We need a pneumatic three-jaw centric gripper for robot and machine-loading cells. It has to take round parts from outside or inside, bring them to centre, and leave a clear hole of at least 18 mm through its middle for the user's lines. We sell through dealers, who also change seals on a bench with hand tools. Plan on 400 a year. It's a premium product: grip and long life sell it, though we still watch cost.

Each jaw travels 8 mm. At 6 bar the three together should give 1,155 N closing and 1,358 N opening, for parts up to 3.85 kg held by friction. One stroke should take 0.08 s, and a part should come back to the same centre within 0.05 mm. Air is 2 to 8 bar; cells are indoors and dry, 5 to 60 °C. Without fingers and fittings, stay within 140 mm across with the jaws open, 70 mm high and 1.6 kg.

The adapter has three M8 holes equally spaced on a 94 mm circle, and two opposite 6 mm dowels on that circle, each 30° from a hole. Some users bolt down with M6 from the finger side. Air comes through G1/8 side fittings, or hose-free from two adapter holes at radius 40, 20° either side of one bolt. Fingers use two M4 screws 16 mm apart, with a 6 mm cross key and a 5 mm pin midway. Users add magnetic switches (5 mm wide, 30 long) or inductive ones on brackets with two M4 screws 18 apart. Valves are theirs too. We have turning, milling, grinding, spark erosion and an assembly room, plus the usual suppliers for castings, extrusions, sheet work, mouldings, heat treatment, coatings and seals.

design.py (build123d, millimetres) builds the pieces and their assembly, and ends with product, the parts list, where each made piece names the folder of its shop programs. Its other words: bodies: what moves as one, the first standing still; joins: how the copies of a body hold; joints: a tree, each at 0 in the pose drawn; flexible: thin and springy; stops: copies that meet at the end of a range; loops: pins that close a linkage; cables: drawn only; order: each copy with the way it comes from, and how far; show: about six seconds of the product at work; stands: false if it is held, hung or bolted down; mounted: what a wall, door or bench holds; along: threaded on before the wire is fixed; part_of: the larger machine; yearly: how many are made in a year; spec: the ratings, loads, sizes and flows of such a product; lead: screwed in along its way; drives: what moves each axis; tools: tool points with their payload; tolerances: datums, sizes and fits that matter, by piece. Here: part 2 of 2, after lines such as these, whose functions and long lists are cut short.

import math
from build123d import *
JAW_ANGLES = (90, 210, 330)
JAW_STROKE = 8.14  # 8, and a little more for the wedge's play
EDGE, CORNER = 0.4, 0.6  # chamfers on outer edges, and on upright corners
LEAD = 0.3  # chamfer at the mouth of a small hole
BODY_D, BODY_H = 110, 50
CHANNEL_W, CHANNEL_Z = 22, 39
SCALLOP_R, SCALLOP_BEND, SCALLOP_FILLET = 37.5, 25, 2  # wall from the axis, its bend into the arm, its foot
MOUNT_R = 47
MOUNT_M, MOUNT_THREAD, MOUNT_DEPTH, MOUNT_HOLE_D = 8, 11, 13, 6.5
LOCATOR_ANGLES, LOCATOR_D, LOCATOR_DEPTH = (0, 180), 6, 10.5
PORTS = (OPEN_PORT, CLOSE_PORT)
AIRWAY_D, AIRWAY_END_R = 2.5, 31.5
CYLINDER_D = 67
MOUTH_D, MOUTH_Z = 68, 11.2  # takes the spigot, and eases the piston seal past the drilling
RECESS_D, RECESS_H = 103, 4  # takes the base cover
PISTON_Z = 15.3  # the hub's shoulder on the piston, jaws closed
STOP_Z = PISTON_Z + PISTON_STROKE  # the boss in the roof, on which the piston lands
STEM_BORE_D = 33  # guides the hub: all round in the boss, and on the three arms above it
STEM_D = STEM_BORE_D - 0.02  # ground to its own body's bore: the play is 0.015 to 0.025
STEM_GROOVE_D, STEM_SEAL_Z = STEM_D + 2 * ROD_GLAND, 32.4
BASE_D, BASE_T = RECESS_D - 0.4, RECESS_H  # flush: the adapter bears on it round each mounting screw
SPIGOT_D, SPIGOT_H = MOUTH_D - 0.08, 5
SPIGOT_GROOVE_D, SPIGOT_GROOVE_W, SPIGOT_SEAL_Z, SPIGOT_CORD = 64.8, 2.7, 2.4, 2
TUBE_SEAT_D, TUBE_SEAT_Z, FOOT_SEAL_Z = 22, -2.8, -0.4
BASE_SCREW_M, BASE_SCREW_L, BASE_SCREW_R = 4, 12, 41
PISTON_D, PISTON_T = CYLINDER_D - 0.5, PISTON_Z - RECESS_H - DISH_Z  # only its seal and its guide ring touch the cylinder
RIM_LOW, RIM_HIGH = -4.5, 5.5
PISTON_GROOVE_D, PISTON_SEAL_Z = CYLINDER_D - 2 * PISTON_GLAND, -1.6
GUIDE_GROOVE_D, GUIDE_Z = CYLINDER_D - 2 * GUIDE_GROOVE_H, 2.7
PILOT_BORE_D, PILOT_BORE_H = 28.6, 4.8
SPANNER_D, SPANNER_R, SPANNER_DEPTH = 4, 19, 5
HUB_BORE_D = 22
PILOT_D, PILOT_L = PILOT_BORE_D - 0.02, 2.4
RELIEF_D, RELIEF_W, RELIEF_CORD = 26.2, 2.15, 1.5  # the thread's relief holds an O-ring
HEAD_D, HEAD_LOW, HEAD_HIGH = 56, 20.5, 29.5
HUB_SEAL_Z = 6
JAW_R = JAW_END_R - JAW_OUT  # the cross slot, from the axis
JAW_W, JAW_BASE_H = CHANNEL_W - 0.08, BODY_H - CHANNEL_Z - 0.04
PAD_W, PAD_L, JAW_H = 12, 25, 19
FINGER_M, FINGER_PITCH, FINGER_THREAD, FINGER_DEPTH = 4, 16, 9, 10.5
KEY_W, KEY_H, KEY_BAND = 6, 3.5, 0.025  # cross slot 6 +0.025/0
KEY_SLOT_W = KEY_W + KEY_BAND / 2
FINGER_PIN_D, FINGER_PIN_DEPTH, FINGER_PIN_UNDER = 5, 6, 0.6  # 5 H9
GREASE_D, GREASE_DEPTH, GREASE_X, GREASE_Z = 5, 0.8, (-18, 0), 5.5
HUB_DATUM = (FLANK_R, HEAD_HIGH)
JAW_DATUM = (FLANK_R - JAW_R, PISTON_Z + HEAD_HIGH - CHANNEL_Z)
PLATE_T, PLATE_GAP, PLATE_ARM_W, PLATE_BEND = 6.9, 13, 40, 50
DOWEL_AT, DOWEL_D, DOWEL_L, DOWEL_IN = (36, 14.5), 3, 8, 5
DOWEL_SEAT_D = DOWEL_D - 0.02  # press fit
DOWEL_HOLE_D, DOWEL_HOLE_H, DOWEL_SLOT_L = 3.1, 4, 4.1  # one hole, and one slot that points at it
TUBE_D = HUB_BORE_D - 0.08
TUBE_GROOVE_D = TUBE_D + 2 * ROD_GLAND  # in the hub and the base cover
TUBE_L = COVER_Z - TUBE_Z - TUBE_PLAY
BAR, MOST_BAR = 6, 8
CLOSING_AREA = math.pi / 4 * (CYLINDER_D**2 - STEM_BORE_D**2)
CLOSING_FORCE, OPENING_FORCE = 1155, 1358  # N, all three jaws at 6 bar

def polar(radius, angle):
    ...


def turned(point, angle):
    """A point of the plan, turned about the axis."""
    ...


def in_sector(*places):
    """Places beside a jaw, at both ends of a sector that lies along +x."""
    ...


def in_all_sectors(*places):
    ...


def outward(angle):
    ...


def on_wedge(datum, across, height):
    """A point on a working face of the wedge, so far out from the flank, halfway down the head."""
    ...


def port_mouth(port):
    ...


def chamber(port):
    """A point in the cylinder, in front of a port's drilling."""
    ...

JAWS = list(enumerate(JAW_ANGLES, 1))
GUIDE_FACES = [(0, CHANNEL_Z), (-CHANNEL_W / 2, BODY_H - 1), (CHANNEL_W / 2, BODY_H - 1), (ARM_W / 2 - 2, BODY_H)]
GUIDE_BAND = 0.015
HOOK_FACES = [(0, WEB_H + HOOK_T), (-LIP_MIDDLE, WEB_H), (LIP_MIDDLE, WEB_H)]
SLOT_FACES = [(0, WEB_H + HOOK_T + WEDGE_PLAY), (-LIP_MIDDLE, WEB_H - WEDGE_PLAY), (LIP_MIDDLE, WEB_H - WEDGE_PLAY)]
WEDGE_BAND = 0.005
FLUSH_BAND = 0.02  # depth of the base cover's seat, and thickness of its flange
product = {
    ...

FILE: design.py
    # Sizes and roughness hold after coating
    "tolerances": {
        "Body": {"general": "ISO 2768-fK", "datums": [[0, -(BODY_D + RECESS_D) / 4, 0], [CYLINDER_D / 2, 0, PISTON_Z]], "features": [
            {"at": [CYLINDER_D / 2, 0, PISTON_Z], "size": "H8", "ra": 0.4},
            {"at": [MOUTH_D / 2, 0, RECESS_H + SPIGOT_SEAL_Z], "size": "H8", "ra": 0.8},
            {"at": [STEM_BORE_D / 2, 0, STOP_Z + 1], "size": "H7", "position": 0.02, "ra": 0.8},
            {"at": [STEM_GROOVE_D / 2, 0, STEM_SEAL_Z], "size": "H9"},
            {"at": [0, BASE_SCREW_R, RECESS_H], "place": FLUSH_BAND},
            *[{"at": [*turned((JAW_R - KEY_W, across), angle), z], "place": GUIDE_BAND} for angle in JAW_ANGLES for across, z in GUIDE_FACES],
            *[{"at": [x, y, BODY_H - DOWEL_IN / 2], "d": DOWEL_SEAT_D, "size": "H7", "position": 0.1} for x, y in in_all_sectors(DOWEL_AT)],
            *[{"at": [*polar(MOUNT_R, angle), RECESS_H + LOCATOR_DEPTH / 2], "d": LOCATOR_D, "size": "H8", "position": 0.04} for angle in LOCATOR_ANGLES]]},
        "Base cover": {"general": "ISO 2768-fK", "datums": [[0, BASE_SCREW_R, 0], [SPIGOT_D / 2, 0, EDGE]], "features": [
            {"at": [0, BASE_SCREW_R, -BASE_T], "place": FLUSH_BAND},
            {"at": [SPIGOT_D / 2, 0, EDGE], "size": "h8"},
            {"at": [SPIGOT_GROOVE_D / 2, 0, SPIGOT_SEAL_Z], "size": "h9"},
            {"at": [TUBE_SEAT_D / 2, 0, TUBE_SEAT_Z + EDGE], "size": "H8"},
            {"at": [TUBE_GROOVE_D / 2, 0, FOOT_SEAL_Z], "size": "H9"}]},
        "Piston": {"general": "ISO 2768-fK", "datums": [[0, SPANNER_R, 0], [PILOT_BORE_D / 2, 0, -PILOT_L]], "features": [
            {"at": [PILOT_BORE_D / 2, 0, -PILOT_L], "size": "H7"},
            {"at": [PISTON_D / 2, 0, RIM_LOW + 2 * LEAD], "size": "h9"},
            {"at": [GUIDE_GROOVE_D / 2, 0, GUIDE_Z], "size": "h8", "position": 0.03},
            {"at": [PISTON_GROOVE_D / 2, 0, PISTON_SEAL_Z], "size": "h8"}]},
        "Centre tube": {"general": "ISO 2768-fK", "datums": [[TUBE_D / 2, 0, TUBE_L / 2]], "features": [
            {"at": [TUBE_D / 2, 0, TUBE_L / 2], "size": "h8", "ra": 0.4}]},
        "Wedge hub": {"general": "ISO 2768-fH", "datums": [[(STEM_D + PILOT_D) / 4, 0, 0], [STEM_D / 2, 0, HEAD_LOW / 2]], "features": [
            {"at": [STEM_D / 2, 0, HEAD_LOW / 2], "size": [-0.005, 0.005], "ra": 0.4},  # about a size 0.02 under its own body's bore, as measured
            {"at": [PILOT_D / 2, 0, -PILOT_L / 2], "size": "h6", "position": 0.01},
            {"at": [HUB_BORE_D / 2, 0, HEAD_LOW], "size": "H7", "position": 0.02},
            {"at": [TUBE_GROOVE_D / 2, 0, HUB_SEAL_Z], "size": [0, 0.06]},
            {"at": [RELIEF_D / 2, 0, -PILOT_L - RELIEF_W / 2], "size": "h9"},
            *[{"at": [*turned((x, y), angle), z], "place": WEDGE_BAND, "ra": 0.4}
              for x, y, z in (on_wedge(HUB_DATUM, *face) for face in HOOK_FACES) for angle in JAW_ANGLES]]},
        "Jaw": {"general": "ISO 2768-fH", "datums": [[-KEY_W, 0, 0], [-KEY_W, JAW_W / 2, GREASE_Z], [-KEY_SLOT_W / 2, 0, JAW_H - KEY_H / 2]], "features": [
            *[{"at": [0, side * (JAW_W + PAD_W) / 4, JAW_BASE_H], "place": 0.01} for side in (-1, 1)],
            {"at": [-KEY_W, -JAW_W / 2, GREASE_Z], "place": 0.01},
            *[{"at": [side * FINGER_PITCH / 2, FINGER_M, JAW_H], "place": 0.02} for side in (-1, 1)],
            {"at": [KEY_SLOT_W / 2, 0, JAW_H - KEY_H / 2], "place": KEY_BAND / 2},
            *[{"at": on_wedge(JAW_DATUM, *face), "place": WEDGE_BAND, "ra": 0.4} for face in SLOT_FACES],
            {"at": [0, 0, JAW_H - KEY_H - FINGER_PIN_DEPTH / 2], "d": FINGER_PIN_D, "size": "H9"}]},
        "Guide plate": {"general": "ISO 2768-mK", "datums": [[SCALLOP_R - PLATE_GAP, 0, 0], [*in_sector(DOWEL_AT)[0], DOWEL_HOLE_H / 2]], "features": [
            {"at": [SCALLOP_R - PLATE_GAP, 0, PLATE_T], "place": 0.02},
            {"at": [*in_sector(DOWEL_AT)[0], DOWEL_HOLE_H / 2], "d": DOWEL_HOLE_D, "size": "H12"}]},
    },
    "part_of": "industrial robot",
    "stands": False,
    "mounted": ["Body-1"],
    "spec": {
        "size": [BODY_D, BODY_D, None],  # 58 high at the jaws' pads; the cover's screws stand higher
        "grams": 1300,
        "celsius": [5, 60],
        "mates": [["Body-1", "G1/8"], ["Body-1", f"M{MOUNT_M}"], ["Body-1", f"PCD {2 * MOUNT_R}"], ["Jaw-1", f"M{FINGER_M}"]],
        # The force is that of all three jaws together
        "work": [{"drive": "piston", "by": "fluid", "out": "jaw 1", "travel": JAW_STROKE, "newtons": CLOSING_FORCE, "rated": round(CLOSING_AREA * BAR / 10)}],
        "loads": [{"in": "Body-1", "bar": MOST_BAR},
                  *[{"on": f"Jaw-{n}", "newtons": force / len(JAWS) * MOST_BAR / BAR, "way": outward(angle + turn),
                     "at": [*polar(JAW_R, angle), CHANNEL_Z + JAW_H]} for n, angle in JAWS for force, turn in ((CLOSING_FORCE, 0), (OPENING_FORCE, 180))]],
        "flows": [{"of": "air", "bar": MOST_BAR, "in": port_mouth(port), "out": chamber(port), "bore": AIRWAY_D} for port in PORTS],
    },
}
